We run packing lines with our own robot arms and indexing heads, and our own fitters repair them. Each small servo axis needs a precision planetary gear reducer between a 60 mm servo motor and the load. It must carry the load on its own output flange, because there is no room for a separate bearing.

A failed motor must come off without opening the gear room. Seals and bearings must be catalogue sizes that our stores can hold. The lines are washed with hoses.

Fixed interfaces:
- Machine: bore 64 H7, 7 mm deep; a seat for an 86 mm flange; eight M4 threads on a 79 mm circle. The output face stands 19.5 mm ahead of the seat.
- Load: ISO 9409-1-31.5, with seven M5 threads, a 5 H7 dowel hole, and pilots 40 h7 outside and 20 H7 inside.
- Motor: 60 mm square, pilot 50 h7 x 3 mm, four M5 screws on a 70 mm circle, plain shaft 14 h6 x 30 mm.

The maker is a precision turning and grinding shop. It cannot grind gear flanks and has no separate machine for internal teeth.

| Target | Value |
|---|---|
| Ratio | 5:1 |
| Output torque, rated | 60 N m |
| Output torque, emergency stop | 180 N m |
| Peak load on the flange, one at a time | 1,050 N axial, 2,050 N radial, 125 N m tilt |
| Life at 100 rpm mean output speed, 30 N m tilt | 20,000 h |
| Motor speed | up to 3,000 rpm |
| Backlash at the output | 5 arcmin at most |
| Length, output face to motor face | 100 mm at most |
| Mass without motor | 1.5 kg at most |
| Gear room protection | IP65 |
| Volume | 1,500 a year |
| Price | 600 euros at most |

**Design reasoning**

## What reaches each shaft

At 60 N m out, the motor side sees 60 / 5 / 0.97 = 12.4 N m. In an emergency stop it sees 37 N m, which sizes every joint between motor shaft and gear. The tilt of 125 N m sizes the output bearings. Backlash is the hardest target, because the shop cannot correct flanks after hardening.

## Five to one inside a 64 mm bore

One stage is enough: 1 + 96/24 = 5. A second stage would add length and another set of gears. The sun has 24 teeth, the planets 36 and the ring 96, at normal module 0.5. Module 1 in the same space would leave a 12-tooth sun, which is undercut.

Three planets sit on a radius of 15.34 mm, with 7.2 mm between neighbouring tips. Four would leave 2.3 mm and squeeze the posts that join the carrier's two walls.

Spur teeth would put no thrust on the sun. I choose a 12 degree helix because the 14.5 mm face then spans 14.5 x sin 12° / (π x 0.5) = 1.9 axial pitches, which averages the errors of unground flanks. The price is about 12 N m / 6.13 mm x tan 12° = 415 N of thrust on the sun at rated torque, so the input bearing must be held both ways.

The ring teeth are cut straight into the housing. A separate ring would need its own seat, fastening and alignment, and the price aim argues against all three. Their two ends also serve as the shoulders of the output bearings.

## Five arcminutes without ground flanks

The teeth are thinned to leave 0.016 mm of play at the sun and 0.014 at the ring. The planet's centre moves by half the sum: 0.015 / 15.34 mm = 3.4 arcmin. Needle play of 0.003 mm adds 0.7, and 0.02 mm of end play in the input bearing adds 0.5 through the helix. The sum is 4.6, with 0.4 in hand. Thinner teeth, with 0.020 mm at the sun, would use up all 5.0, and some sets would miss.

Sending four gears per unit out for flank grinding would buy margin, but it works against the price. Instead, sun and planets are hobbed in 16MnCr5, carburised and tumbled, and only bores, washer nests and shank are ground. The gears are then sorted into sets.

## Output bearings that carry the load

A crossed roller bearing is stiff and short, but the usual one for a 40 mm bore is 65 mm outside, too large for a 64 mm pilot. Two angular contact bearings, 40 x 52 x 7, fit, one each side of the planets. Their centres are 25.5 mm apart. Back to back at 25 degrees, their load lines meet the axis about 47 mm apart, so full tilt puts 125 / 0.047 = 2.7 kN on each. If it comes from 500 N at a 250 mm arm, the front one sees 2.9 kN, against a static rating of 3.4 kN.

The front inner ring rests on the shoulder of the seal track. A retainer pulls the rear one forward with six M3 screws. A shim between carrier and retainer, nominally 1 mm, is ground to the measured step and so sets the preload.

## Planets in a thin-walled carrier

Carrier and output flange are one piece of 42CrMo4, so no bolted joint lies in the torque path and both walls are drilled in line. Its cage is 39.8 mm across, which lets the front bearing pass over it.

Each pin carries 60 / (3 x 0.01534) = 1,300 N, and 3,900 N in a stop. Twelve needles of 2.5 x 13.8 run directly between a 7.2 mm pin and the planet's bore. Separate races would take wall from a rim that is 2.5 mm thick under the tooth roots.

Only 1.1 mm of steel lies between pin hole and bearing journal. A press fit would swell the journal, so the pins are graded to a push fit, and notches in the preload shim keep them in and stop them turning. Hardened washers in shallow nests close the needle rows.

## From a plain motor shaft to the sun

The sun is pressed into a hub that runs in one 20 x 37 x 9 ball bearing, and the motor shaft gives the second support. Two hub bearings would fight the motor's own and add length. The motor therefore sets the sun's place, so the motor plate's spigot has only 0.01 mm of play in the cover.

The press is 0.035 mm tight. That gives about 210 MPa over 13.5 mm of a 10.5 mm bore and, at a friction of 0.1, holds 50 N m. At the loose end of both tolerances only 0.027 mm is left, which holds 39. Retaining compound also bonds the joint and seals the hub's through bore.

A grub screw would mark the shaft and push it off centre. A slit hub end and a steel collar grip it evenly instead. Two M5 screws, tightened to 10 N m, pull about 11 kN each: 4/π x 2 x 22 kN x 7 mm x 0.15 = 59 N m on a dry shaft. With oil at 0.10 it is 39, barely above 37, so the shaft must be degreased.

## Keeping grease in and the hose out

A 42 x 55 x 7 lip seal closes the output and a 22 x 32 x 5 seal the input. The input lip runs at π x 22 mm x 50 per second = 3.5 m/s and gets the warmer of the two, so I choose fluoro rubber there; the slower output seal is nitrile. An O-ring round the rear bearing is squeezed from 1.5 to 1.2 mm by the cover. No cable or hose passes through the unit.

The motor pocket lies outside the gear room, but through open side holes hose water would reach the motor's shaft end. Three grub screws, two M8 and one M5, plug these holes. Sealant that stays soft goes on their threads and on the motor plate's joints with cover and motor.

## Bar stock instead of castings

At 1,500 a year, every large piece is turned from bar, with no moulds or forging dies to pay off. Housing, carrier, hub and collar are 42CrMo4. The ring teeth are shaped on the lathe in the same chucking as the front seats, then nitrided, since they cannot be corrected after a hotter treatment. Cutting 96 gaps one by one is slow, and it is the price of having no other machine for them.

Cover and motor plate are 6061-T6. In steel they would add about 0.35 kg and break the mass limit. The washers, 9,000 a year, justify a die; the shims are laser-cut.

## Building it and repairing it

The front bearing is warmed and pushed over the carrier. Planets with needles and washers slide into the windows, and the pins follow from the rear. The carrier turns into the housing along the helix from the front; then come rear bearing, shim and retainer. The cover closes with hub and sun already in it. Output seal, motor plate and collar follow, and the three plugs go in last.

Before a motor comes off, the arm must be propped or slung, since only the motor holds it up; the fitters' instructions must say so. To change a motor, the fitter takes the plugs out of two side holes, hangs the arm from a hoist, releases the motor's brake and swings the arm, by 18 degrees at most, until both clamp screws face them. With the arm held there, he loosens the screws and takes out four motor bolts. Plugs and motor go back with fresh sealant, which must stay off the shaft. If the motor has seized, he takes the bolts out first and turns the whole motor until the screws face the holes. The arm turns with it, a fifth as far, and the motor no longer holds it, so here too a prop is not enough: the arm must hang from a hoist throughout. The gear room stays shut. The output seal comes out from the front once the load is off. For deeper work, the collar's spring pin is driven on into the empty motor bore, and M3 threads draw the planet pins.

## Check against the brief

- **Ratio:** met, 5:1.
- **60 N m:** to be tested. Flank pressure at the sun is estimated at 900 MPa, near the limit for unground flanks, and the ring's tooth roots have an estimated safety of 1.2 under reversing load.
- **180 N m stop:** to be tested. The dry clamp holds 59 N m by calculation, against 37. The loosest press holds only 39, so either its fit must become tighter or the compound's share be proved. Teeth, needles and carrier are still to be proved; the ring's tooth roots, with a safety of 1.2 at a third of this load, must be worked out before release.
- **Flange loads:** to be tested. At full tilt the bearings have a static safety of about 1.2. This is a peak limit: held at 100 rpm, it would wear them out in an estimated 430 h.
- **20,000 h:** to be tested. The estimate for the output bearings allows 35 N m of tilt. At the mean motor speed of 500 rpm, the input bearing's 7,000 h given below become 42,000. Needles, gear teeth and seal lips have no life estimate yet and need one.
- **3,000 rpm:** to be tested for heat. At full torque and that speed throughout, the input bearing would last an estimated 7,000 h.
- **Backlash:** to be tested. The nominal sum is 3.4 + 0.7 + 0.5 = 4.6 arcmin, and some sets may still miss. Before release, trial sets must show that unground flanks run free with so little play. Every reducer is measured, and one above 5 gets other gears.
- **Length:** met, 87 mm.
- **Mass:** met on the estimate of 1.3 kg.
- **IP65:** to be tested. The hose test must take in the motor pocket outside the gear room, since its three plugs and the plate's joints with cover and motor rely on sealant, which the fitter renews at each motor change.
- **Rust from washing:** open. The carrier's output face is bare 42CrMo4; it needs a protective finish that keeps its fits and seal track true, which isn't in the model yet.
- **Interfaces, catalogue seals and bearings, motor change:** met. Four of the eight machine bolts lie in line with the motor plate's corners, so they need an angled key.
- **Price:** not costed. Machining times, the ring teeth's above all, and purchase prices must be added up against the 600 euros before release. Ring teeth in the housing, unground flanks, bar stock and catalogue bearings serve it.

design.py (build123d, millimetres) builds the pieces and their assembly, and ends with product, the parts list, where each made piece names the folder of its shop programs. Its other words: bodies: what moves as one, the first standing still; joins: how the copies of a body hold; joints: a tree, each at 0 in the pose drawn; flexible: thin and springy; couples: gears, screws, belts and cables; order: each copy with the way it comes from, and how far; show: about six seconds of the product at work; stands: false if it is held, hung or bolted down; mounted: what a wall, door or bench holds; part_of: the larger machine; carries: the load of its use; yearly: how many are made in a year; spec: the ratings, loads, sizes and flows of such a product; lead: screwed in along its way; tolerances: datums, sizes and fits that matter, by piece. Part 1 of 2:

FILE: design.py
"""Precision planetary reducer with flange output: frame 64, one helical stage, 5:1, for a 60 mm servo motor.

Each piece has the main axis as its z, with +z toward the output. Turned outlines are lists of
(diameter, z) or (diameter, z, chamfer).
"""
import math

from build123d import *


# ---- Shop standards
EDGE = 0.3  # broken edge
LEAD_IN = 0.5  # chamfer of a bore or shaft end that takes another piece
RELIEF_W, SEAT_RELIEF_W, RELIEF_DEPTH = 1, 0.8, 0.2  # relief at the shoulder of a journal and of a bearing's seat
FLOOR_R = 0.8  # in the corner of a blind bore
DRILL_POINT = 140
PITCH = {3: 0.5, 4: 0.7, 5: 0.8, 8: 1.25}  # ISO metric coarse
CLEARANCE = {3: 3.4, 4: 4.5, 5: 5.5}  # ISO 273, medium
SUNK_HEAD = 2.24  # ISO 10642 head, in screw diameters
TAP_ROOM = 2  # pitches drilled beyond the tap's tip
MOUTH = 0.2  # chamfer at the mouth of a hole

# ---- Gearing: ratio 1 + 96 / 24 = 5
MODULE, PRESSURE_ANGLE, HELIX = 0.5, 20, 12  # in the normal section
SUN_TEETH, PLANET_TEETH, PLANETS = 24, 36, 3
RING_TEETH = SUN_TEETH + 2 * PLANET_TEETH
RATIO = 1 + RING_TEETH / SUN_TEETH
SUN_HAND, PLANET_HAND = 1, -1  # sun right-hand; planets and ring left-hand
# Backlash at the output: 3.4 arcmin in the teeth, 0.7 in the needles and 0.5 in the input bearing; the gears are sorted into sets.
THINNING, RING_THINNING = 0.008, 0.006  # off each tooth; sun and planets need the room, as their flanks are not ground
ADDENDUM, DEDENDUM, ROOT_ROUND = MODULE, 1.25 * MODULE, 0.4 * MODULE
FACE_MODULE = MODULE / math.cos(math.radians(HELIX))
FACE_ANGLE = math.atan(math.tan(math.radians(PRESSURE_ANGLE)) / math.cos(math.radians(HELIX)))
SUN_D, PLANET_D, RING_D = (teeth * FACE_MODULE for teeth in (SUN_TEETH, PLANET_TEETH, RING_TEETH))
ORBIT_R = (SUN_D + PLANET_D) / 2
PLANET_W, SUN_W, RING_W = 14.5, 16.5, 18.5
PIN_POSITION, SEAT_POSITION = 0.012, 0.01  # zones of the planet pins' holes and the housing's bearing seats, which set the centre distances

# ---- Bought parts
MAIN_BORE, MAIN_OD, MAIN_W, MAIN_BALL, MAIN_BALLS = 40, 52, 7, 3, 28  # bearing 71808, a pair back to back
INPUT_BORE, INPUT_OD, INPUT_W, INPUT_BALL, INPUT_BALLS = 20, 37, 9, 4.8, 11  # bearing 6904 C2, whose fits leave 0.02 of end play
OUT_SEAL_D, OUT_SEAL_OD, OUT_SEAL_W = 42, 55, 7  # lip seal TG4
IN_SEAL_D, IN_SEAL_OD, IN_SEAL_W = 22, 32, 5  # lip seal TG4
SEAL_RIBS, SEAL_RIB_H = 6, 0.2
SEAL_POCKETS, SEAL_POCKET_L, SEAL_POCKET_W, SEAL_POCKET_DEPTH, SEAL_POCKET_CIRCLE = 6, 4, 1.5, 1.2, 50.4
O_RING_CORD = 1.5  # round the rear bearing
NEEDLE_D, NEEDLE_L, NEEDLES = 2.5, 13.8, 12  # DIN 5402-3; the full row wedges itself in the planet's bore like an arch
SHAFT_CLIP_T, SHAFT_CLIP_GROOVE, SHAFT_CLIP_LUG, SHAFT_CLIP_B, SHAFT_CLIP_HOLE, SHAFT_CLIP_GAP = 1.2, 19, 4, 2.6, 2, 3.6  # DIN 471
BORE_CLIP_T, BORE_CLIP_GROOVE, BORE_CLIP_LUG, BORE_CLIP_B, BORE_CLIP_HOLE, BORE_CLIP_GAP = 1.5, 39, 5.4, 3.6, 2.5, 6.8  # DIN 472
CLIP_PLAY = 0.1  # a groove is so much wider than its circlip, and runs on under the shim
MAIN_JOURNAL_D, INPUT_JOURNAL_D = (bore + 0.008 for bore in (MAIN_BORE, INPUT_BORE))  # k5
REAR_JOURNAL_D = MAIN_BORE + 0.001  # j5: the retainer's screws draw the ring on to its preload
MAIN_SEAT_D, INPUT_SEAT_D = (outer - 0.005 for outer in (MAIN_OD, INPUT_OD))  # K6
CAP_HEAD, CAP_KEY, SUNK_KEY = {3: 5.5, 5: 8.5}, {3: 2.5, 5: 4}, {3: 2, 4: 2.5}  # ISO 4762, ISO 10642
PLUG_KEY = {5: 2.5, 8: 4}  # ISO 4026
COVER_SCREW_L, CLAMP_SCREW_L, PLATE_SCREW_L, RETAINER_SCREW_L = 16, 20, 10, 8
COLLAR_PIN_D, COLLAR_PIN_L, COLLAR_PIN_WALL, COLLAR_PIN_TAPER, COLLAR_PIN_SLOT = 2, 10, 0.4, 0.45, 0.25  # ISO 8752

# ---- Ring housing; machine face of the 64 frame: pilot 64 h7, 8 holes on 79
HOUSING_L = 38
NOSE_D, NOSE_L = 62, 8.5
PILOT_D, PILOT_L = 64, 7
FLANGE_D, FLANGE_T, FLANGE_FROM = 86, 4, 16.5
MOUNT_CIRCLE, MOUNT_HOLES, MOUNT_HOLE_D = 79, 8, CLEARANCE[4]
BAND_D = 70
BAND_GROOVE_D, BAND_GROOVE_W, BAND_GROOVE_FROM = 67, 3, 22  # behind the flange
SEAL_SEAT_DEPTH, RING_FROM = 7.2, 14.5
RING_TO = RING_FROM + RING_W
RING_TIP_D, RING_ROOT_D = RING_D - 2 * ADDENDUM, RING_D + 2 * DEDENDUM
O_RING_SEAT_D, O_RING_SEAT_DEPTH = 56, 1.2  # the cover squeezes the cord by a fifth
COVER_SCREW, COVER_SCREWS, COVER_SCREW_CIRCLE, COVER_THREAD_L = 3, 12, 62, 7.5

# ---- Planet carrier; output face after ISO 9409-1-31.5: pilots 40 h7 and 20 H7, M5 and a 5 H7 dowel on 31.5
CARRIER_L = 42
BOSS_D, BOSS_L = 40, 3
OUT_BORE_D, OUT_BORE_DEPTH = 20, 8
OUT_CIRCLE, OUT_PLACES, OUT_THREAD, OUT_THREAD_L = 31.5, 8, 5, 9.5
OUT_RECESS_D, OUT_RECESS_DEPTH = 7, 0.6
DOWEL_D, DOWEL_DEPTH, DOWEL_ANGLE = 5, 7, 180
CENTRE_D, CENTRE_CONE_D, CENTRE_DEPTH, CENTRE_ANGLE = 3.15, 6.7, 6, 60  # DIN 332-A
TRACK_TO = BOSS_L + RING_FROM - MAIN_W
CAGE_D = 39.8
WAIST_D = CAGE_D - 2 * EDGE  # its flanks are the windows' lead-in
MESH_MID = BOSS_L + RING_FROM + RING_W / 2
WASHER_OD, WASHER_ID, WASHER_T, PLANET_END_PLAY = 14.5, 7.3, 0.5, 0.2
NEST_D, NEST_DEPTH = 14.8, 0.25  # a washer lies in each face of the planet
RACE_W = PLANET_W - 2 * NEST_DEPTH
WINDOW_W, WINDOW_H, WINDOW_R, WINDOW_FLOOR = 24, RACE_W + 2 * WASHER_T + PLANET_END_PLAY, 3, 5
WINDOW_FROM, WINDOW_TO = MESH_MID - WINDOW_H / 2, MESH_MID + WINDOW_H / 2
SUN_ROOM_D, SUN_ROOM_DEPTH = 21, 24.5
PIN_D, PIN_L = 7.2, 30  # graded to its hole for a push fit with neither play nor press, which would swell the journals
PIN_TAPER_L, PIN_TIP_D = 1.5, 5.8  # lead-in
PIN_FLAT, PIN_FLAT_L, PIN_END_PLAY = 2.4, 1, 0.2  # the flat looks toward the main axis and lies in a notch of the preload shim
PULL_THREAD, PULL_THREAD_L = 3, 6  # draws the pin out; its core hole runs through and vents the blind hole
PIN_HOLE_DEPTH = PIN_L - PIN_FLAT_L + PIN_END_PLAY
PLANET_BORE = PIN_D + 2 * NEEDLE_D + 0.003  # outer race; the needles are graded to this play
PIN_BAND, RACE_BAND = [0, 0.009], [-0.011, 0]  # the pins cover their holes' H6, and the needles' grades of 0 to -0.01 cover both
PLANET_ANGLES = [DOWEL_ANGLE + 360 / PLANETS * k for k in range(PLANETS)]
OUT_ANGLES = [DOWEL_ANGLE + 360 / OUT_PLACES * k for k in range(1, OUT_PLACES)]

# ---- Bearing retainer and shims; each shim is ground to the gap that is measured at assembly
RETAINER_D, RETAINER_T, RETAINER_BORE, RETAINER_SPIGOT_L, RETAINER_PLAY = 44, 2.5, 18, 3, 0.04
RETAINER_SCREW, RETAINER_SCREWS, RETAINER_CIRCLE, RETAINER_THREAD_L = 3, 6, 33, 5.3  # one on each side of each planet pin
RETAINER_ANGLES = [PLANET_ANGLES[0] + 360 / RETAINER_SCREWS * (k + 0.5) for k in range(RETAINER_SCREWS)]
SHIM_T = 1
SHIM_OD, SHIM_ID, NOTCH_W, NOTCH_PLAY = 39, 21.4, 8, 0.15  # sets the carrier bearings' preload
NOTCH_FLOOR = ORBIT_R - PIN_FLAT - NOTCH_PLAY
HUB_SHIM_OD, HUB_SHIM_ID = 25, INPUT_BORE + 0.2  # no end play at the input bearing's inner ring
COVER_SHIM_OD, COVER_SHIM_ID = INPUT_OD - 0.2, 32  # nor at its outer ring

# ---- Rear cover
COVER_D, COVER_T, COVER_L = 69.5, 10, 29.5
NECK_D = 48
COVER_SEAT_D = MAIN_OD - 0.015  # M6: the cover carries the rear end of the outer ring, and is centred by it
COVER_SEAT_DEPTH = RING_TO + MAIN_W - HOUSING_L + 0.4  # the ring is not pinched
COVER_ROOM_D, COVER_ROOM_DEPTH = 49, 5
INPUT_FROM = 10
INPUT_TO = INPUT_FROM + INPUT_W
IN_SEAL_TO, THROAT_D = 24.5, 26
PLATE_SPIGOT_D, PLATE_SPIGOT_L, PLATE_RECESS_DEPTH = 31, 2.2, 2.5
SPIGOT_PLAY = 0.01  # so little, because the motor's place is the sun's
PLATE_SCREW, PLATE_SCREW_CIRCLE, PLATE_THREAD_L = 4, 39, 7.6

# ---- Motor plate; motor face of a 60 mm servo: pilot 50 h7 x 3, four M5 on 70, shaft 14 h6 x 30
PLATE_W, PLATE_T, PLATE_CORNER_D = 60, 15, 80
PLATE_BOSS_D, PLATE_BOSS_L = 53, 1.5
PLATE_L = PLATE_BOSS_L + PLATE_T
MOTOR_PILOT_D, MOTOR_POCKET_DEPTH = 50, 13
MOTOR_CIRCLE, MOTOR_THREAD, MOTOR_THREAD_L = 70, 5, 10
CORNER_ANGLES = [45 + 90 * k for k in range(4)]
ACCESS_THREAD, ACCESS_MOUTH, ACCESS_Z = 8, 0.4, -(PLATE_BOSS_L + PLATE_T / 2)
PUNCH_THREAD = 5  # way for the collar pin and its punch
PLUG_DEPTH = 0.5  # the grub screws that close these three holes lie so far below the plate's sides, clear of the turning clamp screws

# ---- Sun pinion, input hub and clamp collar
SUN_SHANK_L, SUN_PRESS = 15.5, 0.035  # holds 50 N m; it ends short of the bearing seat, which it would swell
SUN_TAPER_L, SUN_TIP_D = 1, 10  # lead-in
HUB_L, HUB_NOSE_D, HUB_NOSE_L, HUB_SUN_BORE = 48.5, 17, 12, 10.5
HUB_TRACK_L, HUB_TAPER_L, HUB_WAIST_D = 6, 3, 20
MOTOR_SHAFT_D, MOTOR_BORE_DEPTH = 14, 28
HUB_SLIT_W, HUB_SLIT_L = 1, 14
COLLAR_OD, COLLAR_BORE, COLLAR_W, COLLAR_PLAY = 38, 17, 9, 0.02
COLLAR_SLIT_W, COLLAR_WEB = 1.5, 1.5
CLAMP_OFFSET = 13  # from the axis to the clamp screws and their access holes
CLAMP_SCREW, CLAMP_SEAT = 5, 9  # tightened to 10 N m, the two hold 60 N m on a dry shaft and 40 on an oily one
CLAMP_STEP_R = 1  # in the corner beside a screw's head
CLAMP_STEP_FROM = CLAMP_OFFSET - CAP_HEAD[CLAMP_SCREW] / 2 - CLAMP_STEP_R
JAW_HOLE_D, COLLAR_PIN_REACH = 2.2, 1.2  # the pin keeps the collar on, and its slit on the hub's

# ---- Stations along the main axis, from the output face
AXIS_HEIGHT = FLANGE_D / 2
HOUSING_AT = -BOSS_L
COVER_AT = HOUSING_AT - HOUSING_L
PLATE_AT = COVER_AT - COVER_L
FRONT_BEARING_AT = -TRACK_TO
REAR_BEARING_AT = HOUSING_AT - RING_TO
RETAINER_AT = -CARRIER_L - SHIM_T
PIN_AT = -CARRIER_L + PIN_END_PLAY - PIN_FLAT_L
PLANET_AT = -MESH_MID - PLANET_W / 2
SUN_AT = -MESH_MID - SUN_W / 2
HUB_AT = SUN_AT
INPUT_BEARING_AT = COVER_AT - INPUT_FROM
COLLAR_AT = HUB_AT - HUB_L + COLLAR_W / 2
PUNCH_HOLE_Z = COLLAR_AT - PLATE_AT
HUB_SEAT_FROM = HUB_AT - INPUT_BEARING_AT
HUB_SEAT_TO = HUB_SEAT_FROM + INPUT_W
OUTPUT_POSE, SEAL_POSE = 9, 42  # degrees about the main axis

# ---- Turned outlines, each from the output end to the motor end
HOUSING_OUTSIDE = [
    (NOSE_D, 0, LEAD_IN), (NOSE_D, -NOSE_L), (PILOT_D, PILOT_L - FLANGE_FROM), (PILOT_D, -FLANGE_FROM),
    (FLANGE_D, -FLANGE_FROM, EDGE), (FLANGE_D, -FLANGE_FROM - FLANGE_T, EDGE), (BAND_D, -FLANGE_FROM - FLANGE_T), (BAND_D, -HOUSING_L, LEAD_IN)]
HOUSING_INSIDE = [
    (OUT_SEAL_OD, 0, LEAD_IN), (OUT_SEAL_OD, -SEAL_SEAT_DEPTH), (MAIN_SEAT_D, -SEAL_SEAT_DEPTH, EDGE), (MAIN_SEAT_D, -RING_FROM),
    (RING_TIP_D, -RING_FROM, EDGE), (RING_TIP_D, -RING_TO, EDGE), (MAIN_SEAT_D, -RING_TO),
    (MAIN_SEAT_D, O_RING_SEAT_DEPTH - HOUSING_L, EDGE), (O_RING_SEAT_D, O_RING_SEAT_DEPTH - HOUSING_L), (O_RING_SEAT_D, -HOUSING_L)]
CARRIER_OUTSIDE = [
    (BOSS_D, 0, EDGE), (BOSS_D, -BOSS_L), (OUT_SEAL_D - 2 * EDGE, -BOSS_L), (OUT_SEAL_D, -BOSS_L - 2 * EDGE), (OUT_SEAL_D, -TRACK_TO),
    (MAIN_JOURNAL_D, -TRACK_TO), (MAIN_JOURNAL_D, -TRACK_TO - MAIN_W), (CAGE_D, -TRACK_TO - MAIN_W - LEAD_IN),
    (CAGE_D, EDGE - WINDOW_FROM), (WAIST_D, -WINDOW_FROM), (WAIST_D, -WINDOW_TO), (CAGE_D, -WINDOW_TO - EDGE),
    (CAGE_D, REAR_BEARING_AT + LEAD_IN), (REAR_JOURNAL_D, REAR_BEARING_AT), (REAR_JOURNAL_D, -CARRIER_L, EDGE)]
CARRIER_OUT_BORE = [(OUT_BORE_D, 0, LEAD_IN), (OUT_BORE_D, -OUT_BORE_DEPTH), (0, -OUT_BORE_DEPTH)]
CARRIER_SUN_ROOM = [(0, SUN_ROOM_DEPTH - CARRIER_L), (SUN_ROOM_D, SUN_ROOM_DEPTH - CARRIER_L), (SUN_ROOM_D, -CARRIER_L, EDGE)]
COVER_OUTSIDE = [(COVER_D, 0, EDGE), (COVER_D, -COVER_T, EDGE), (NECK_D, -COVER_T), (NECK_D, -COVER_L, EDGE)]
COVER_INSIDE = [
    (COVER_SEAT_D, 0, EDGE), (COVER_SEAT_D, -COVER_SEAT_DEPTH), (COVER_ROOM_D, -COVER_SEAT_DEPTH), (COVER_ROOM_D, -COVER_ROOM_DEPTH),
    (INPUT_SEAT_D, -COVER_ROOM_DEPTH, LEAD_IN), (INPUT_SEAT_D, -INPUT_TO), (IN_SEAL_OD, -INPUT_TO, LEAD_IN), (IN_SEAL_OD, -IN_SEAL_TO),
    (THROAT_D, -IN_SEAL_TO), (THROAT_D, PLATE_RECESS_DEPTH - COVER_L), (PLATE_SPIGOT_D, PLATE_RECESS_DEPTH - COVER_L), (PLATE_SPIGOT_D, -COVER_L, EDGE)]
PLATE_OUTSIDE = [
    (PLATE_SPIGOT_D - SPIGOT_PLAY, PLATE_SPIGOT_L, LEAD_IN), (PLATE_SPIGOT_D - SPIGOT_PLAY, 0), (PLATE_BOSS_D, 0, LEAD_IN),
    (PLATE_BOSS_D, -PLATE_BOSS_L), (PLATE_CORNER_D, -PLATE_BOSS_L, EDGE), (PLATE_CORNER_D, -PLATE_L, EDGE)]
PLATE_INSIDE = [
    (THROAT_D, PLATE_SPIGOT_L), (THROAT_D, MOTOR_POCKET_DEPTH - PLATE_L, EDGE),
    (MOTOR_PILOT_D, MOTOR_POCKET_DEPTH - PLATE_L), (MOTOR_PILOT_D, -PLATE_L, LEAD_IN)]
HUB_OUTSIDE = [
    (HUB_NOSE_D, 0, EDGE), (HUB_NOSE_D, -HUB_NOSE_L), (INPUT_JOURNAL_D, -HUB_NOSE_L, LEAD_IN), (INPUT_JOURNAL_D, -HUB_SEAT_TO),
    (IN_SEAL_D, -HUB_SEAT_TO), (IN_SEAL_D, -HUB_SEAT_TO - HUB_TRACK_L), (HUB_WAIST_D, -HUB_SEAT_TO - HUB_TRACK_L - HUB_TAPER_L),
    (HUB_WAIST_D, COLLAR_W - HUB_L), (COLLAR_BORE - COLLAR_PLAY, COLLAR_W - HUB_L), (COLLAR_BORE - COLLAR_PLAY, -HUB_L, EDGE)]
HUB_INSIDE = [(HUB_SUN_BORE, 0, EDGE), (HUB_SUN_BORE, MOTOR_BORE_DEPTH - HUB_L), (MOTOR_SHAFT_D, MOTOR_BORE_DEPTH - HUB_L), (MOTOR_SHAFT_D, -HUB_L, LEAD_IN)]
SUN_OUTSIDE = [
    (SUN_D + 2 * ADDENDUM, SUN_W, EDGE), (SUN_D + 2 * ADDENDUM, 0),
    (HUB_SUN_BORE + SUN_PRESS, 0), (HUB_SUN_BORE + SUN_PRESS, SUN_TAPER_L - SUN_SHANK_L), (SUN_TIP_D, -SUN_SHANK_L)]
PLANET_OUTSIDE = [(PLANET_D + 2 * ADDENDUM, PLANET_W, EDGE), (PLANET_D + 2 * ADDENDUM, 0, EDGE)]
PLANET_INSIDE = [
    (NEST_D, PLANET_W), (NEST_D, PLANET_W - NEST_DEPTH), (PLANET_BORE, PLANET_W - NEST_DEPTH, MOUTH),
    (PLANET_BORE, NEST_DEPTH, MOUTH), (NEST_D, NEST_DEPTH), (NEST_D, 0)]
PIN_OUTSIDE = [(PIN_TIP_D, PIN_L), (PIN_D, PIN_L - PIN_TAPER_L), (PIN_D, 0, EDGE)]
COLLAR_OUTSIDE = [(COLLAR_OD, COLLAR_W / 2, EDGE), (COLLAR_OD, -COLLAR_W / 2, EDGE)]
COLLAR_INSIDE = [(COLLAR_BORE, COLLAR_W / 2, LEAD_IN), (COLLAR_BORE, -COLLAR_W / 2, EDGE)]
RETAINER_OUTSIDE = [(SUN_ROOM_D - RETAINER_PLAY, RETAINER_SPIGOT_L, EDGE), (SUN_ROOM_D - RETAINER_PLAY, 0), (RETAINER_D, 0), (RETAINER_D, -RETAINER_T, EDGE)]
RETAINER_INSIDE = [(RETAINER_BORE, RETAINER_SPIGOT_L), (RETAINER_BORE, -RETAINER_T, EDGE)]

# ---- Grooves: (diameter of the floor, diameter of the lands, z of the front flank, width)
PILOT_RELIEF = (PILOT_D - 2 * RELIEF_DEPTH, PILOT_D, RELIEF_W - FLANGE_FROM, RELIEF_W)
BAND_GROOVE = (BAND_GROOVE_D, BAND_D, -BAND_GROOVE_FROM, BAND_GROOVE_W)
JOURNAL_RELIEF = (MAIN_BORE - 2 * RELIEF_DEPTH, MAIN_JOURNAL_D, -TRACK_TO, RELIEF_W)
FRONT_SEAT_RELIEF, REAR_SEAT_RELIEF = ((MAIN_OD + 2 * RELIEF_DEPTH, MAIN_SEAT_D, z, SEAT_RELIEF_W) for z in (SEAT_RELIEF_W - RING_FROM, -RING_TO))
INPUT_SEAT_RELIEF = (INPUT_OD + 2 * RELIEF_DEPTH, INPUT_SEAT_D, SEAT_RELIEF_W - INPUT_TO, SEAT_RELIEF_W)
BORE_CLIP_SEAT = (BORE_CLIP_GROOVE, INPUT_SEAT_D, SHIM_T + BORE_CLIP_T - INPUT_FROM, BORE_CLIP_T + CLIP_PLAY)
SHAFT_CLIP_SEAT = (SHAFT_CLIP_GROOVE, INPUT_JOURNAL_D, SHIM_T + SHAFT_CLIP_T - HUB_SEAT_FROM, SHAFT_CLIP_T + CLIP_PLAY)
HUB_RELIEF = (INPUT_BORE - 2 * RELIEF_DEPTH, INPUT_JOURNAL_D, RELIEF_W - HUB_SEAT_TO, RELIEF_W)
SHANK_RELIEF = (HUB_SUN_BORE - 2 * RELIEF_DEPTH, HUB_SUN_BORE + SUN_PRESS, 0, RELIEF_W)


def polar(radius, angle):
    return radius * math.cos(math.radians(angle)), radius * math.sin(math.radians(angle))


def half_section(outside, inside=None):
    """The sketch of a turned piece between two outlines; solid to the axis without an inside."""
    corners = outside + (inside or [(0, outside[0][1]), (0, outside[-1][1])])[::-1]
    with BuildSketch(Plane.XZ) as section:
        with BuildLine():
            Polyline(*[(corner[0] / 2, corner[1]) for corner in corners], close=True)
        make_face()
        for d, z, size in (corner for corner in corners if len(corner) == 3):
            chamfer(section.vertices().sort_by_distance((d / 2, z))[0], size)
    return section.sketch


def round_edge(part, d, z):
    return part.edges().filter_by(GeomType.CIRCLE).sort_by_distance((d / 2, 0, z))[0]


def groove_section(floor, lands, z, width):
    return half_section([(lands, z), (lands, z - width)], [(floor, z), (floor, z - width)])


def point_length(d, angle=DRILL_POINT):
    return d / 2 / math.tan(math.radians(angle / 2))


def tap_drill(thread):
    return thread - PITCH[thread]


def drill_depth(thread, length):
    return length + TAP_ROOM * PITCH[thread]


def bored(*steps):
    """What a hole takes away, from its mouth at the origin down along -z."""
    with BuildPart() as hole:
        revolve(half_section(list(steps), [(0, steps[0][1])] + [(0, steps[-1][1])] * (steps[-1][0] > 0)), Axis.Z)
    return hole.part


def blind_hole(d, depth):
    return bored((d + 2 * MOUTH, 0), (d, -MOUTH), (d, -depth), (0, -depth - point_length(d)))


def tapped_hole(thread, length):
    core, depth = tap_drill(thread), drill_depth(thread, length)
    return bored((thread + 2 * MOUTH, 0), (thread, -MOUTH), (thread, -length), (core, -length), (core, -depth), (0, -depth - point_length(core)))


def rear_face(z):
    return Plane((0, 0, z), x_dir=(1, 0, 0), z_dir=(0, 0, -1))


def twist(teeth, hand, length):
    """Degrees that a helical gear's section turns over a length."""
    return hand * math.degrees(2 * length * math.tan(math.radians(HELIX)) / (teeth * FACE_MODULE))


def half_tooth(teeth, radius, thinning):
    """Degrees from the middle of an involute tooth to its flank."""
    pressure = math.acos(min(1, teeth * FACE_MODULE / 2 * math.cos(FACE_ANGLE) / radius))
    return math.degrees((math.pi / 2 - thinning / FACE_MODULE) / teeth + math.tan(FACE_ANGLE) - FACE_ANGLE - math.tan(pressure) + pressure)


def gear_section(teeth, root, foot, tip, thinning, crest=None):
    """Involute teeth between the radii foot and tip, rounded down to root and up to crest, with a tooth on +x."""
    step, radii = 360 / teeth, (foot, (foot + tip) / 2, tip)
    rising = [polar(r, -half_tooth(teeth, r, thinning)) for r in radii]
    falling = [(x, -y) for x, y in rising[::-1]]
    with BuildLine(mode=Mode.PRIVATE) as tooth:
        ThreePointArc(*rising)
        ThreePointArc(rising[-1], (crest or tip, 0), falling[0])
        ThreePointArc(*falling)
        ThreePointArc(falling[-1], polar(root, step / 2), polar(foot, step - half_tooth(teeth, foot, thinning)))
    return Face(Wire([edge.rotate(Axis.Z, step * k) for k in range(teeth) for edge in tooth.edges()]))


def helical(section, teeth, hand, z, length):
    """A gear's section, as it lies at z, run along its helix; it overruns both ends a little."""
    start, run = Location((0, 0, z - EDGE / 2), (0, 0, twist(teeth, hand, -EDGE / 2))), length + EDGE
    return Solid.extrude_linear_with_rotation(section.moved(start), start.position, (0, 0, run), twist(teeth, hand, run))


def tooth_gaps(teeth, hand, width):
    """What the hob takes out of a blank that stands on z = 0."""
    pitch = teeth * FACE_MODULE / 2
    gear = gear_section(teeth, pitch - DEDENDUM, pitch - DEDENDUM + ROOT_ROUND, pitch + DEDENDUM, THINNING)
    return helical(Face(Wire.make_circle(pitch + 4 * MODULE), [gear.outer_wire()]), teeth, hand, 0, width)


def make_ring_housing():
    with BuildPart() as housing:
        revolve(half_section(HOUSING_OUTSIDE, HOUSING_INSIDE), Axis.Z)
        for groove in (PILOT_RELIEF, BAND_GROOVE, FRONT_SEAT_RELIEF, REAR_SEAT_RELIEF):
            revolve(groove_section(*groove), Axis.Z, mode=Mode.SUBTRACT)
        with Locations((0, 0, -FLANGE_FROM)), PolarLocations(MOUNT_CIRCLE / 2, MOUNT_HOLES):
            CounterSinkHole(MOUNT_HOLE_D / 2, MOUNT_HOLE_D / 2 + MOUTH, FLANGE_T, 90)
        with Locations(rear_face(-HOUSING_L)), PolarLocations(COVER_SCREW_CIRCLE / 2, COVER_SCREWS):
            add(tapped_hole(COVER_SCREW, COVER_THREAD_L), mode=Mode.SUBTRACT)
        # The ring gear's gaps have the form of an outside gear's teeth, with a full round root; the ring's two ground ends are the bearings' shoulders.
        inner = RING_D / 2 - DEDENDUM
        gaps = gear_section(RING_TEETH, inner, inner, RING_D / 2 + ADDENDUM, -RING_THINNING, RING_ROOT_D / 2)
        add(helical(gaps, RING_TEETH, PLANET_HAND, -RING_TO, RING_W), mode=Mode.SUBTRACT)
    return housing.part


def make_planet_carrier():
    with BuildPart() as carrier:
        revolve(half_section(CARRIER_OUTSIDE, CARRIER_OUT_BORE + CARRIER_SUN_ROOM), Axis.Z)
        revolve(groove_section(*JOURNAL_RELIEF), Axis.Z, mode=Mode.SUBTRACT)
        fillet([round_edge(carrier, OUT_BORE_D, -OUT_BORE_DEPTH), round_edge(carrier, SUN_ROOM_D, SUN_ROOM_DEPTH - CARRIER_L)], FLOOR_R)
        with Locations((0, 0, -OUT_BORE_DEPTH)):
            cone = point_length(CENTRE_CONE_D - CENTRE_D, CENTRE_ANGLE)
            add(bored((CENTRE_CONE_D, 0), (CENTRE_D, -cone), (CENTRE_D, -CENTRE_DEPTH), (0, -CENTRE_DEPTH - point_length(CENTRE_D))), mode=Mode.SUBTRACT)
        # Output face
        with Locations(*[polar(OUT_CIRCLE / 2, angle) for angle in OUT_ANGLES]):
            add(tapped_hole(OUT_THREAD, OUT_THREAD_L), mode=Mode.SUBTRACT)
            add(bored((OUT_RECESS_D, 0), (OUT_RECESS_D, -OUT_RECESS_DEPTH), (0, -OUT_RECESS_DEPTH - point_length(OUT_RECESS_D))), mode=Mode.SUBTRACT)
        with Locations(polar(OUT_CIRCLE / 2, DOWEL_ANGLE)):
            add(blind_hole(DOWEL_D, DOWEL_DEPTH), mode=Mode.SUBTRACT)
        # Planet windows, which leave three posts between the front and the rear wall
        for angle in PLANET_ANGLES:
            with BuildSketch(Plane((*polar(WINDOW_FLOOR, angle), -MESH_MID), x_dir=(*polar(1, angle + 90), 0), z_dir=(*polar(1, angle), 0))):
                RectangleRounded(WINDOW_W, WINDOW_H, WINDOW_R)
            extrude(amount=CAGE_D / 2, mode=Mode.SUBTRACT)
        # Pin holes through the rear wall into the front wall, and the retainer's threads
        with Locations(rear_face(-CARRIER_L)):
            with PolarLocations(ORBIT_R, PLANETS, DOWEL_ANGLE):
                add(blind_hole(PIN_D, PIN_HOLE_DEPTH), mode=Mode.SUBTRACT)
            with PolarLocations(RETAINER_CIRCLE / 2, RETAINER_SCREWS, RETAINER_ANGLES[0]):
                add(tapped_hole(RETAINER_SCREW, RETAINER_THREAD_L), mode=Mode.SUBTRACT)
    return carrier.part


def make_planet_gear():
    with BuildPart() as planet:
        revolve(half_section(PLANET_OUTSIDE, PLANET_INSIDE), Axis.Z)
        add(tooth_gaps(PLANET_TEETH, PLANET_HAND, PLANET_W), mode=Mode.SUBTRACT)
    return planet.part


def make_sun_pinion():
    with BuildPart() as sun:
        revolve(half_section(SUN_OUTSIDE), Axis.Z)
        revolve(groove_section(*SHANK_RELIEF), Axis.Z, mode=Mode.SUBTRACT)
        add(tooth_gaps(SUN_TEETH, SUN_HAND, SUN_W), mode=Mode.SUBTRACT)
    return sun.part


def make_planet_pin():
    with BuildPart() as pin:
        revolve(half_section(PIN_OUTSIDE), Axis.Z)
        with Locations(rear_face(0)):
            add(tapped_hole(PULL_THREAD, PULL_THREAD_L), mode=Mode.SUBTRACT)
        with Locations((0, 0, PIN_L)):
            CounterSinkHole(tap_drill(PULL_THREAD) / 2, tap_drill(PULL_THREAD) / 2 + MOUTH, PIN_L, 90)
        with BuildSketch():
            with Locations((-PIN_FLAT, 0)):
                Rectangle(PIN_D, PIN_D, align=(Align.MAX, Align.CENTER))
        extrude(amount=PIN_FLAT_L, mode=Mode.SUBTRACT)
    return pin.part


def flat_ring(outer, inner, thickness):
    with BuildPart() as ring:
        with BuildSketch():
            Circle(outer / 2)
            Circle(inner / 2, mode=Mode.SUBTRACT)
        extrude(amount=thickness)
    return ring.part


def make_thrust_washer():
    return flat_ring(WASHER_OD, WASHER_ID, WASHER_T)


def make_hub_shim():
    return flat_ring(HUB_SHIM_OD, HUB_SHIM_ID, SHIM_T)


def make_cover_shim():
    return flat_ring(COVER_SHIM_OD, COVER_SHIM_ID, SHIM_T)


def make_preload_shim():
    with BuildPart() as shim:
        with BuildSketch():
            Circle(SHIM_OD / 2)
            Circle(SHIM_ID / 2, mode=Mode.SUBTRACT)
            with PolarLocations(RETAINER_CIRCLE / 2, RETAINER_SCREWS, RETAINER_ANGLES[0]):
                Circle(CLEARANCE[RETAINER_SCREW] / 2, mode=Mode.SUBTRACT)
            # The notches keep the planet pins in, and from turning
            with PolarLocations(NOTCH_FLOOR, PLANETS, PLANET_ANGLES[0]):
                Rectangle(SHIM_OD / 2, NOTCH_W, align=(Align.MIN, Align.CENTER), mode=Mode.SUBTRACT)
        extrude(amount=SHIM_T)
    return shim.part


def make_bearing_retainer():
    with BuildPart() as retainer:
        revolve(half_section(RETAINER_OUTSIDE, RETAINER_INSIDE), Axis.Z)
        with Locations(rear_face(-RETAINER_T)), PolarLocations(RETAINER_CIRCLE / 2, RETAINER_SCREWS, RETAINER_ANGLES[0]):
            CounterSinkHole(CLEARANCE[RETAINER_SCREW] / 2, SUNK_HEAD * RETAINER_SCREW / 2, RETAINER_T, 90)
    return retainer.part


def make_rear_cover():
    with BuildPart() as cover:
        revolve(half_section(COVER_OUTSIDE, COVER_INSIDE), Axis.Z)
        for groove in (BORE_CLIP_SEAT, INPUT_SEAT_RELIEF):
            revolve(groove_section(*groove), Axis.Z, mode=Mode.SUBTRACT)
        with PolarLocations(COVER_SCREW_CIRCLE / 2, COVER_SCREWS):
            Hole(CLEARANCE[COVER_SCREW] / 2, COVER_T)
        with Locations(rear_face(-COVER_L)), PolarLocations(PLATE_SCREW_CIRCLE / 2, len(CORNER_ANGLES), CORNER_ANGLES[0]):
            add(tapped_hole(PLATE_SCREW, PLATE_THREAD_L), mode=Mode.SUBTRACT)
    return cover.part


def make_motor_plate():
    with BuildPart() as plate:
        revolve(half_section(PLATE_OUTSIDE, PLATE_INSIDE), Axis.Z)
        # Four flats make the square; the turned diameter stays at the corners
        with BuildSketch(Plane.YZ.offset(-PLATE_CORNER_D / 2)):
            with Locations((PLATE_W / 2, -PLATE_BOSS_L)):
                Polygon((-EDGE, 0), (0, -EDGE), (0, EDGE - PLATE_T), (-EDGE, -PLATE_T), (PLATE_T, -PLATE_T), (PLATE_T, 0), align=None)
        flat = extrude(amount=PLATE_CORNER_D, dir=(1, 0, 0), mode=Mode.PRIVATE)
        with PolarLocations(0, 4):
            add(flat, mode=Mode.SUBTRACT)
        with Locations(rear_face(-PLATE_L)), PolarLocations(MOTOR_CIRCLE / 2, len(CORNER_ANGLES), CORNER_ANGLES[0]):
            add(tapped_hole(MOTOR_THREAD, MOTOR_THREAD_L), mode=Mode.SUBTRACT)
        with Locations(rear_face(MOTOR_POCKET_DEPTH - PLATE_L)), PolarLocations(PLATE_SCREW_CIRCLE / 2, len(CORNER_ANGLES), CORNER_ANGLES[0]):
            CounterSinkHole(CLEARANCE[PLATE_SCREW] / 2, SUNK_HEAD * PLATE_SCREW / 2, PLATE_L - MOTOR_POCKET_DEPTH, 90)
        # Ways for the key, so that both clamp screws are tightened without turning the motor
        with Locations(*[Plane((side * PLATE_W / 2, side * CLAMP_OFFSET, ACCESS_Z), z_dir=(side, 0, 0)) for side in (-1, 1)]):
            CounterSinkHole(ACCESS_THREAD / 2, ACCESS_THREAD / 2 + ACCESS_MOUTH, PLATE_W / 2, 90)
        with Locations(Plane.YZ.offset(PLATE_W / 2)), Locations((0, PUNCH_HOLE_Z)):
            CounterSinkHole(PUNCH_THREAD / 2, PUNCH_THREAD / 2 + MOUTH, PLATE_W / 2, 90)
    return plate.part


def make_input_hub():
    with BuildPart() as hub:
        revolve(half_section(HUB_OUTSIDE, HUB_INSIDE), Axis.Z)
        for groove in (SHAFT_CLIP_SEAT, HUB_RELIEF):
            revolve(groove_section(*groove), Axis.Z, mode=Mode.SUBTRACT)
        fillet(round_edge(hub, MOTOR_SHAFT_D, MOTOR_BORE_DEPTH - HUB_L), FLOOR_R)
        # One slit through both walls makes the two jaws
        with BuildSketch(Plane.XY.offset(-HUB_L)):
            Rectangle(HUB_SLIT_W, IN_SEAL_D)
        extrude(amount=HUB_SLIT_L, mode=Mode.SUBTRACT)
        with Locations(Plane.YZ.offset(COLLAR_BORE / 2)), Locations((0, COLLAR_W / 2 - HUB_L)):
            Hole(JAW_HOLE_D / 2, COLLAR_BORE / 2)
    return hub.part


def make_clamp_collar():
    with BuildPart() as collar:
        revolve(half_section(COLLAR_OUTSIDE, COLLAR_INSIDE), Axis.Z)
        # The slit opens one side and leaves a thin hinge on the other, so that both screws squeeze
        with BuildSketch():
            with Locations((0, -COLLAR_WEB)):
                Rectangle(COLLAR_SLIT_W, COLLAR_OD)
        extrude(amount=COLLAR_W, both=True, mode=Mode.SUBTRACT)
        for side in (-1, 1):
            with BuildSketch():  # the step for the head is open to the rim
                with Locations((side * (CLAMP_SEAT + COLLAR_OD / 4), side * (CLAMP_STEP_FROM + COLLAR_OD / 4))):
                    RectangleRounded(COLLAR_OD / 2, COLLAR_OD / 2, CLAMP_STEP_R)
            extrude(amount=COLLAR_W, both=True, mode=Mode.SUBTRACT)
            with Locations(Plane((side * CLAMP_SEAT, side * CLAMP_OFFSET, 0), z_dir=(side, 0, 0))):
                CounterBoreHole(CLAMP_SCREW / 2, CLEARANCE[CLAMP_SCREW] / 2, CLAMP_SEAT, COLLAR_OD)
        with Locations(Plane.YZ.offset(COLLAR_OD / 2)):
            Hole(COLLAR_PIN_D / 2, COLLAR_OD / 2)
    return collar.part


# ---- Bought parts; bearings and seals have their face toward the output on z = 0
def bearing_ring(bore, outer, width, ball, is_outer, angular=False):
    """The outer ring of an angular contact bearing has its shoulder at the back only."""
    circle, edge = (bore + outer) / 2, 0.04 * width
    small, large = (circle + 0.6 * ball, outer) if is_outer else (bore, circle - 0.6 * ball)
    front = [(circle + ball, 0, edge), (circle + ball, -width / 2), (small, -width / 2)] if angular else [(small, 0, edge)]
    with BuildPart() as ring:
        revolve(half_section([(large, 0, edge), (large, -width, edge)], [*front, (small, -width, edge)]), Axis.Z)
        with Locations((0, 0, -width / 2)):
            Torus(circle / 2, 0.52 * ball, mode=Mode.SUBTRACT)
    return ring.part


def bearing_balls(bore, outer, width, ball, count):
    with BuildPart() as balls:
        with BuildSketch(Plane.XZ):  # the cage
            with Locations(((bore + outer) / 4, 0.2 * ball - width / 2)):
                Rectangle(0.35 * ball, 0.8 * ball)
        revolve(axis=Axis.Z)
        with Locations((0, 0, -width / 2)), PolarLocations((bore + outer) / 4, count):
            Sphere(ball / 2)
    return balls.part


def make_carrier_bearing_outer_ring():
    return bearing_ring(MAIN_BORE, MAIN_OD, MAIN_W, MAIN_BALL, True, angular=True)


def make_carrier_bearing_inner_ring():
    return bearing_ring(MAIN_BORE, MAIN_OD, MAIN_W, MAIN_BALL, False)


def make_carrier_bearing_balls():
    return bearing_balls(MAIN_BORE, MAIN_OD, MAIN_W, MAIN_BALL, MAIN_BALLS)


def make_input_bearing_outer_ring():
    return bearing_ring(INPUT_BORE, INPUT_OD, INPUT_W, INPUT_BALL, True)


def make_input_bearing_inner_ring():
    return bearing_ring(INPUT_BORE, INPUT_OD, INPUT_W, INPUT_BALL, False)


def make_input_bearing_balls():
    return bearing_balls(INPUT_BORE, INPUT_OD, INPUT_W, INPUT_BALL, INPUT_BALLS)


def seal_section(shaft, outer, width):
    """A ribbed lip seal with its air side on z = 0; corners as shares of its height and width."""
    rib = SEAL_RIB_H / ((outer - shaft) / 2)
    ribs = [(1 - rib * (k % 4 > 1), 0.12 + 0.76 * k / (4 * SEAL_RIBS - 3)) for k in range(4 * SEAL_RIBS - 2)]
    case = [(0.94, 0), *ribs, (0.94, 1), (0.8, 1), (0.77, 0.32)]
    lip = [(0.38, 0.32), (0.3, 0.45), (0.32, 0.6), (0.4, 0.62), (0.44, 0.7), (0.4, 0.8), (0.36, 0.93), (0.22, 0.93), (0, 0.72), (0.17, 0.36)]
    dust_lip = [(0, 0.17), (0, 0.11), (0.16, 0.17), (0.36, 0)]
    face = [(0.52, 0), (0.53, 0.04), (0.77, 0.04), (0.78, 0)]
    with BuildSketch(Plane.XZ) as section:
        with BuildLine():
            Polyline(*[(shaft / 2 + a * (outer - shaft) / 2, -b * width) for a, b in case + lip + dust_lip + face], close=True)
        make_face()
    return section.sketch


def make_output_seal():
    with BuildPart() as seal:
        revolve(seal_section(OUT_SEAL_D, OUT_SEAL_OD, OUT_SEAL_W), Axis.Z)
        with BuildSketch():
            with PolarLocations(SEAL_POCKET_CIRCLE / 2, SEAL_POCKETS):
                Rectangle(SEAL_POCKET_W, SEAL_POCKET_L)
        extrude(amount=-SEAL_POCKET_DEPTH, mode=Mode.SUBTRACT)
    return seal.part


def make_input_seal():
    with BuildPart() as seal:
        revolve(seal_section(IN_SEAL_D, IN_SEAL_OD, IN_SEAL_W), Axis.Z)
    return seal.part


def make_o_ring():
    with BuildPart() as ring:
        Torus((MAIN_OD + O_RING_CORD) / 2, O_RING_CORD / 2)
    return ring.part


def make_needle():
    with BuildPart() as needle:
        Cylinder(NEEDLE_D / 2, NEEDLE_L)
    return needle.part


def make_shaft_circlip():
    inner, across = SHAFT_CLIP_GROOVE / 2, (SHAFT_CLIP_GAP + SHAFT_CLIP_LUG) / 2
    with BuildPart() as clip:
        with BuildSketch() as flat:
            with Locations((0, 0.2 * SHAFT_CLIP_B)):
                Circle(inner + 0.8 * SHAFT_CLIP_B)  # the ring thins toward its lugs
            with Locations((-across, -0.6 * inner), (across, -0.6 * inner)):
                Rectangle(SHAFT_CLIP_LUG, inner + SHAFT_CLIP_LUG, align=(Align.CENTER, Align.MAX))
            Circle(inner + SHAFT_CLIP_LUG, mode=Mode.INTERSECT)
            Circle(inner, mode=Mode.SUBTRACT)
            Rectangle(SHAFT_CLIP_GAP, inner + 2 * SHAFT_CLIP_LUG, align=(Align.CENTER, Align.MAX), mode=Mode.SUBTRACT)
            fillet(flat.vertices(), 0.15 * SHAFT_CLIP_B)
            down = math.sqrt((inner + SHAFT_CLIP_LUG - SHAFT_CLIP_HOLE) ** 2 - across**2)
            with Locations((-across, -down), (across, -down)):
                Circle(SHAFT_CLIP_HOLE / 2, mode=Mode.SUBTRACT)
        extrude(amount=SHAFT_CLIP_T)
    return clip.part


def make_bore_circlip():
    outer = BORE_CLIP_GROOVE / 2
    reach, across = outer - BORE_CLIP_LUG + BORE_CLIP_HOLE, BORE_CLIP_GAP / 2 + BORE_CLIP_HOLE
    turn = math.asin(across / reach)
    with BuildPart() as clip:
        with BuildSketch() as flat:
            Circle(outer + BORE_CLIP_B)
            with Locations((0, -0.2 * BORE_CLIP_B)):
                Circle(outer - 0.8 * BORE_CLIP_B, mode=Mode.SUBTRACT)  # the ring thins toward its lugs
            with Locations(Rot(0, 0, math.degrees(turn))), Locations((-BORE_CLIP_GAP / 4, -outer)):
                Rectangle(2 * BORE_CLIP_HOLE + BORE_CLIP_GAP / 2, 2 * BORE_CLIP_LUG)
            mirror(about=Plane.YZ)
            Circle(outer, mode=Mode.INTERSECT)
            Rectangle(BORE_CLIP_GAP, 2 * outer, align=(Align.CENTER, Align.MAX), mode=Mode.SUBTRACT)
            fillet(flat.vertices(), 0.2 * BORE_CLIP_B)
            with Locations(*[(side * across, -reach * math.cos(turn)) for side in (-1, 1)]):
                Circle(BORE_CLIP_HOLE / 2, mode=Mode.SUBTRACT)
        extrude(amount=BORE_CLIP_T)
    return clip.part


def make_collar_pin():
    with BuildPart() as pin:
        Cylinder(COLLAR_PIN_D / 2, COLLAR_PIN_L, align=(Align.CENTER, Align.CENTER, Align.MIN))
        chamfer(pin.edges().filter_by(GeomType.CIRCLE), COLLAR_PIN_TAPER, COLLAR_PIN_WALL / 2)
        Hole(COLLAR_PIN_D / 2 - COLLAR_PIN_WALL)
        with BuildSketch():
            Rectangle(COLLAR_PIN_SLOT, COLLAR_PIN_D, align=(Align.CENTER, Align.MAX))
        extrude(amount=COLLAR_PIN_L, mode=Mode.SUBTRACT)
    return pin.part


def screw(thread, length, head, top, key, socket):
    with BuildPart() as part:
        tip = 0.6 * PITCH[thread]
        revolve(half_section([*head, (thread, -length, tip)]), Axis.Z)
        with BuildSketch(Plane.XY.offset(top)):
            RegularPolygon(key / 2, 6, major_radius=False)
        extrude(amount=-socket, mode=Mode.SUBTRACT)
    return part.part


def cap_screw(thread, length):
    return screw(thread, length, [(CAP_HEAD[thread], thread, 0.1 * thread), (CAP_HEAD[thread], 0), (thread, 0)], thread, CAP_KEY[thread], 0.55 * thread)


def sunk_screw(thread, length):
    return screw(thread, length, [(SUNK_HEAD * thread, 0), (thread, (1 - SUNK_HEAD) * thread / 2)], 0, SUNK_KEY[thread], 0.44 * thread)


def plug_screw(thread):
    """A grub screw, as long as it is thick."""
    return screw(thread, thread, [(thread, 0, 0.6 * PITCH[thread])], 0, PLUG_KEY[thread], thread / 2)


def make_cover_screw():
    return cap_screw(COVER_SCREW, COVER_SCREW_L)


def make_clamp_screw():
    return cap_screw(CLAMP_SCREW, CLAMP_SCREW_L)


def make_plate_screw():
    return sunk_screw(PLATE_SCREW, PLATE_SCREW_L)


def make_retainer_screw():
    return sunk_screw(RETAINER_SCREW, RETAINER_SCREW_L)


def make_access_plug_screw():
    return plug_screw(ACCESS_THREAD)


def make_punch_plug_screw():
    return plug_screw(PUNCH_THREAD)


# ---- Places
MAIN_AXIS = Plane((0, 0, AXIS_HEIGHT), x_dir=(0, 1, 0), z_dir=(1, 0, 0)).location
TURNED_OVER = Rot(180, 0, 0)
ORBITS = [OUTPUT_POSE + angle for angle in PLANET_ANGLES]
# The ring's and the sun's sections are drawn at their rear ends; these turns bring all teeth into mesh.
RING_TURN = twist(RING_TEETH, PLANET_HAND, PLANET_AT - REAR_BEARING_AT)
PLANET_TURNS = [orbit - (orbit - RING_TURN) * RING_TEETH / PLANET_TEETH for orbit in ORBITS]
SUN_TURN = RING_TURN + RATIO * (ORBITS[0] - RING_TURN) + 180 / SUN_TEETH - twist(SUN_TEETH, SUN_HAND, PLANET_AT - SUN_AT)


def on_axis(station, turn=0):
    return MAIN_AXIS * Location((0, 0, station), (0, 0, turn))


def off_axis(station, radius, angle, turn=0):
    return MAIN_AXIS * Location((*polar(radius, angle), station), (0, 0, turn))

if __name__ == "__main__":
    main_outer, main_inner, main_balls = make_carrier_bearing_outer_ring(), make_carrier_bearing_inner_ring(), make_carrier_bearing_balls()
    planet, pin, needle, washer = make_planet_gear(), make_planet_pin(), make_needle(), make_thrust_washer()
    cover_screw, clamp_screw, plate_screw, retainer_screw = make_cover_screw(), make_clamp_screw(), make_plate_screw(), make_retainer_screw()
    access_plug_screw = make_access_plug_screw()
    main_places = (on_axis(FRONT_BEARING_AT), on_axis(REAR_BEARING_AT - MAIN_W) * TURNED_OVER)
    washer_stations = (-WINDOW_FROM - WASHER_T, -WINDOW_TO)
    needle_places = PolarLocations((PLANET_BORE - NEEDLE_D) / 2, NEEDLES).local_locations
    assembly = Compound(children=[
        on_axis(HOUSING_AT) * make_ring_housing(),  # Ring housing-1
        on_axis(0, OUTPUT_POSE) * make_planet_carrier(),  # Planet carrier-1
        *[off_axis(PLANET_AT, ORBIT_R, orbit, turn) * planet for orbit, turn in zip(ORBITS, PLANET_TURNS)],  # Planet gear
        *[off_axis(PIN_AT, ORBIT_R, orbit, orbit) * pin for orbit in ORBITS],  # Planet pin
        *[off_axis(-MESH_MID, ORBIT_R, orbit) * place * needle for orbit in ORBITS for place in needle_places],  # Needle
        *[off_axis(station, ORBIT_R, orbit) * washer for orbit in ORBITS for station in washer_stations],  # Thrust washer
        *[place * main_outer for place in main_places],  # Carrier bearing outer ring
        *[place * main_inner for place in main_places],  # Carrier bearing inner ring
        *[place * main_balls for place in main_places],  # Carrier bearing balls
        on_axis(RETAINER_AT, OUTPUT_POSE) * make_preload_shim(),  # Preload shim-1
        on_axis(RETAINER_AT, OUTPUT_POSE) * make_bearing_retainer(),  # Bearing retainer-1
        *[off_axis(RETAINER_AT - RETAINER_T, RETAINER_CIRCLE / 2, OUTPUT_POSE + angle) * TURNED_OVER * retainer_screw for angle in RETAINER_ANGLES],  # Retainer screw
        on_axis(HOUSING_AT - SEAL_SEAT_DEPTH + OUT_SEAL_W, SEAL_POSE) * make_output_seal(),  # Output seal-1
        on_axis(COVER_AT + O_RING_SEAT_DEPTH / 2) * make_o_ring(),  # O-ring-1
        on_axis(COVER_AT) * make_rear_cover(),  # Rear cover-1
        *[off_axis(COVER_AT - COVER_T, COVER_SCREW_CIRCLE / 2, 360 / COVER_SCREWS * k) * TURNED_OVER * cover_screw for k in range(COVER_SCREWS)],  # Cover screw
        on_axis(SUN_AT, SUN_TURN) * make_sun_pinion(),  # Sun pinion-1
        on_axis(HUB_AT) * make_input_hub(),  # Input hub-1
        on_axis(INPUT_BEARING_AT) * make_input_bearing_outer_ring(),  # Input bearing outer ring-1
        on_axis(INPUT_BEARING_AT) * make_input_bearing_inner_ring(),  # Input bearing inner ring-1
        on_axis(INPUT_BEARING_AT) * make_input_bearing_balls(),  # Input bearing balls-1
        on_axis(INPUT_BEARING_AT) * make_hub_shim(),  # Hub shim-1
        on_axis(INPUT_BEARING_AT) * make_cover_shim(),  # Cover shim-1
        on_axis(INPUT_BEARING_AT + SHIM_T, 180) * make_shaft_circlip(),  # Shaft circlip-1
        on_axis(INPUT_BEARING_AT + SHIM_T) * make_bore_circlip(),  # Bore circlip-1
        on_axis(COVER_AT - IN_SEAL_TO) * TURNED_OVER * make_input_seal(),  # Input seal-1
        on_axis(PLATE_AT) * make_motor_plate(),  # Motor plate-1
        *[off_axis(PLATE_AT - PLATE_L + MOTOR_POCKET_DEPTH, PLATE_SCREW_CIRCLE / 2, angle) * TURNED_OVER * plate_screw for angle in CORNER_ANGLES],  # Plate screw
        on_axis(COLLAR_AT) * make_clamp_collar(),  # Clamp collar-1
        *[on_axis(COLLAR_AT, turn) * Location((-CLAMP_SEAT, -CLAMP_OFFSET, 0), (0, -90, 0)) * clamp_screw for turn in (0, 180)],  # Clamp screw
        on_axis(COLLAR_AT) * Location((COLLAR_BORE / 2 - COLLAR_PIN_REACH, 0, 0), (0, 90, 0)) * make_collar_pin(),  # Collar pin-1
        *[on_axis(PLATE_AT, turn) * Location((PLUG_DEPTH - PLATE_W / 2, -CLAMP_OFFSET, ACCESS_Z), (0, -90, 0)) * access_plug_screw for turn in (0, 180)],  # Access plug screw
        on_axis(PLATE_AT) * Location((PLATE_W / 2 - PLUG_DEPTH, 0, PUNCH_HOLE_Z), (0, 90, 0)) * make_punch_plug_screw(),  # Punch plug screw-1
    ])


def copies(name, count, first=1):
    return [f"{name}-{k}" for k in range(first, first + count)]


def bearing(name, k):
    return [f"{name} bearing {part}-{k}" for part in ("outer ring", "inner ring", "balls")]


def band(d, z, size, centre=(0, 0), **more):
    """The tolerance of a diameter, on its size as drawn."""
    return {"at": [*centre, z], "d": d, "size": size, **more}


def planet_set(k):
    """Once the last needle is in, none can fall inward; with the greased washers in their nests the set is handled as one piece."""
    front_washer, rear_washer = copies("Thrust washer", 2, 2 * k + 1)
    return {"group": f"planet set {k + 1}", "steps": [
        {"put": [rear_washer]},
        {"put": [f"Planet gear-{k + 1}"], "from": FRONT, "travel": 15},
        *[{"put": [needle], "from": FRONT, "travel": 15} for needle in copies("Needle", NEEDLES, NEEDLES * k + 1)],
        {"put": [front_washer], "from": FRONT, "travel": 10}]}


FRONT, REAR, DOWN, CENTRE = [1, 0, 0], [-1, 0, 0], [0, 0, -1], [0, 0, AXIS_HEIGHT]
RING_LEAD, SUN_LEAD = 360 / twist(RING_TEETH, PLANET_HAND, 1), 360 / twist(SUN_TEETH, SUN_HAND, 1)
RATED_TORQUE, STOP_TORQUE, RATED_TILT, EFFICIENCY = 60, 180, 125, 0.97
RATED_THRUST, RATED_SIDE_LOAD, TILT_ARM = 1050, 2050, 250  # N, N and mm; like the tilt, peak limits: the bearings last 20,000 h at 100 rpm under 35 N m of tilt
MAIN_BEARING = {"bought": "angular contact ball bearing 71808 AC, 40 x 52 x 7, 3.4 kN", "material": "bearing steel", "finish": "ground steel"}
INPUT_BEARING = {"bought": "deep groove ball bearing 6904 C2, 20 x 37 x 9, 3.7 kN", "material": "bearing steel", "finish": "ground steel"}

# The reducer is passive: the servo motor, its brake, encoder and cables belong to the machine.
# Synthetic grease fills a third of the room between the two lip seals. Cover, plate and retainer screws go in with thread locker.
# Soft sealant goes on the plug screws' threads and on the motor plate's joints with cover and motor.
product = {
    "name": "Precision planetary reducer, frame 64, flange output, 5:1",
    "yearly": 1500,
    "pieces": {
        "Ring housing": {"folder": "ring_housing", "material": "alloy steel 42CrMo4", "finish": "#e4dcd6 satin nickel"},
        "Planet carrier": {"folder": "planet_carrier", "material": "alloy steel 42CrMo4", "finish": "#dcdce2 ground steel"},
        "Planet gear": {"folder": "planet_gear", "material": "case-hardening steel 16MnCr5", "finish": "ground steel"},
        "Sun pinion": {"folder": "sun_pinion", "material": "case-hardening steel 16MnCr5", "finish": "ground steel"},
        "Planet pin": {"folder": "planet_pin", "material": "bearing steel 100Cr6", "finish": "ground steel"},
        "Thrust washer": {"folder": "thrust_washer", "material": "spring steel", "finish": "steel"},
        "Preload shim": {"folder": "preload_shim", "material": "spring steel", "finish": "ground steel"},
        "Hub shim": {"folder": "hub_shim", "material": "spring steel", "finish": "ground steel"},
        "Cover shim": {"folder": "cover_shim", "material": "spring steel", "finish": "ground steel"},
        "Bearing retainer": {"folder": "bearing_retainer", "material": "steel C45", "finish": "blackened steel"},
        "Rear cover": {"folder": "rear_cover", "material": "aluminium 6061-T6", "finish": "black anodised"},
        "Motor plate": {"folder": "motor_plate", "material": "aluminium 6061-T6", "finish": "black anodised"},
        "Input hub": {"folder": "input_hub", "material": "alloy steel 42CrMo4", "finish": "ground steel"},
        "Clamp collar": {"folder": "clamp_collar", "material": "alloy steel 42CrMo4", "finish": "nickel"},
        "Carrier bearing outer ring": {**MAIN_BEARING, "grams": 15.1},
        "Carrier bearing inner ring": {**MAIN_BEARING, "grams": 13.3},
        "Carrier bearing balls": {**MAIN_BEARING, "grams": 3.5},
        "Input bearing outer ring": {**INPUT_BEARING, "grams": 18},
        "Input bearing inner ring": {**INPUT_BEARING, "grams": 12},
        "Input bearing balls": {**INPUT_BEARING, "grams": 6},
        "Needle": {"bought": f"needle roller DIN 5402 {NEEDLE_D} x {NEEDLE_L}", "material": "bearing steel", "finish": "ground steel", "grams": 0.53},
        "Output seal": {"bought": "rotary shaft seal 42 x 55 x 7, type TG4, nbr", "material": "rubber NBR", "finish": "black rubber", "grams": 11},
        "Input seal": {"bought": "rotary shaft seal 22 x 32 x 5, type TG4, fkm", "material": "rubber FKM", "finish": "black rubber", "grams": 4},
        "O-ring": {"bought": "ORING 52x1.5", "material": "rubber NBR"},
        "Shaft circlip": {"bought": "shaft circlip DIN 471 20 x 1.2, groove 19 x 1.3", "material": "spring steel", "finish": "blackened spring steel", "grams": 1.3},
        "Bore circlip": {"bought": "bore circlip DIN 472 37 x 1.5, groove 39 x 1.6", "material": "spring steel", "finish": "blackened spring steel", "grams": 3.7},
        "Cover screw": {"bought": f"ISO4762 M{COVER_SCREW}x{COVER_SCREW_L}", "finish": "nickel"},
        "Clamp screw": {"bought": f"ISO4762 M{CLAMP_SCREW}x{CLAMP_SCREW_L} 12.9", "finish": "blackened steel"},
        "Collar pin": {"bought": "slotted spring pin ISO 8752 2 x 10, heavy duty, 2.82 kN", "material": "spring steel", "finish": "oiled spring steel", "grams": 0.15, "flexible": True},
        "Plate screw": {"bought": f"ISO10642 M{PLATE_SCREW}x{PLATE_SCREW_L}", "finish": "blackened steel"},
        "Retainer screw": {"bought": f"ISO10642 M{RETAINER_SCREW}x{RETAINER_SCREW_L}", "finish": "blackened steel"},
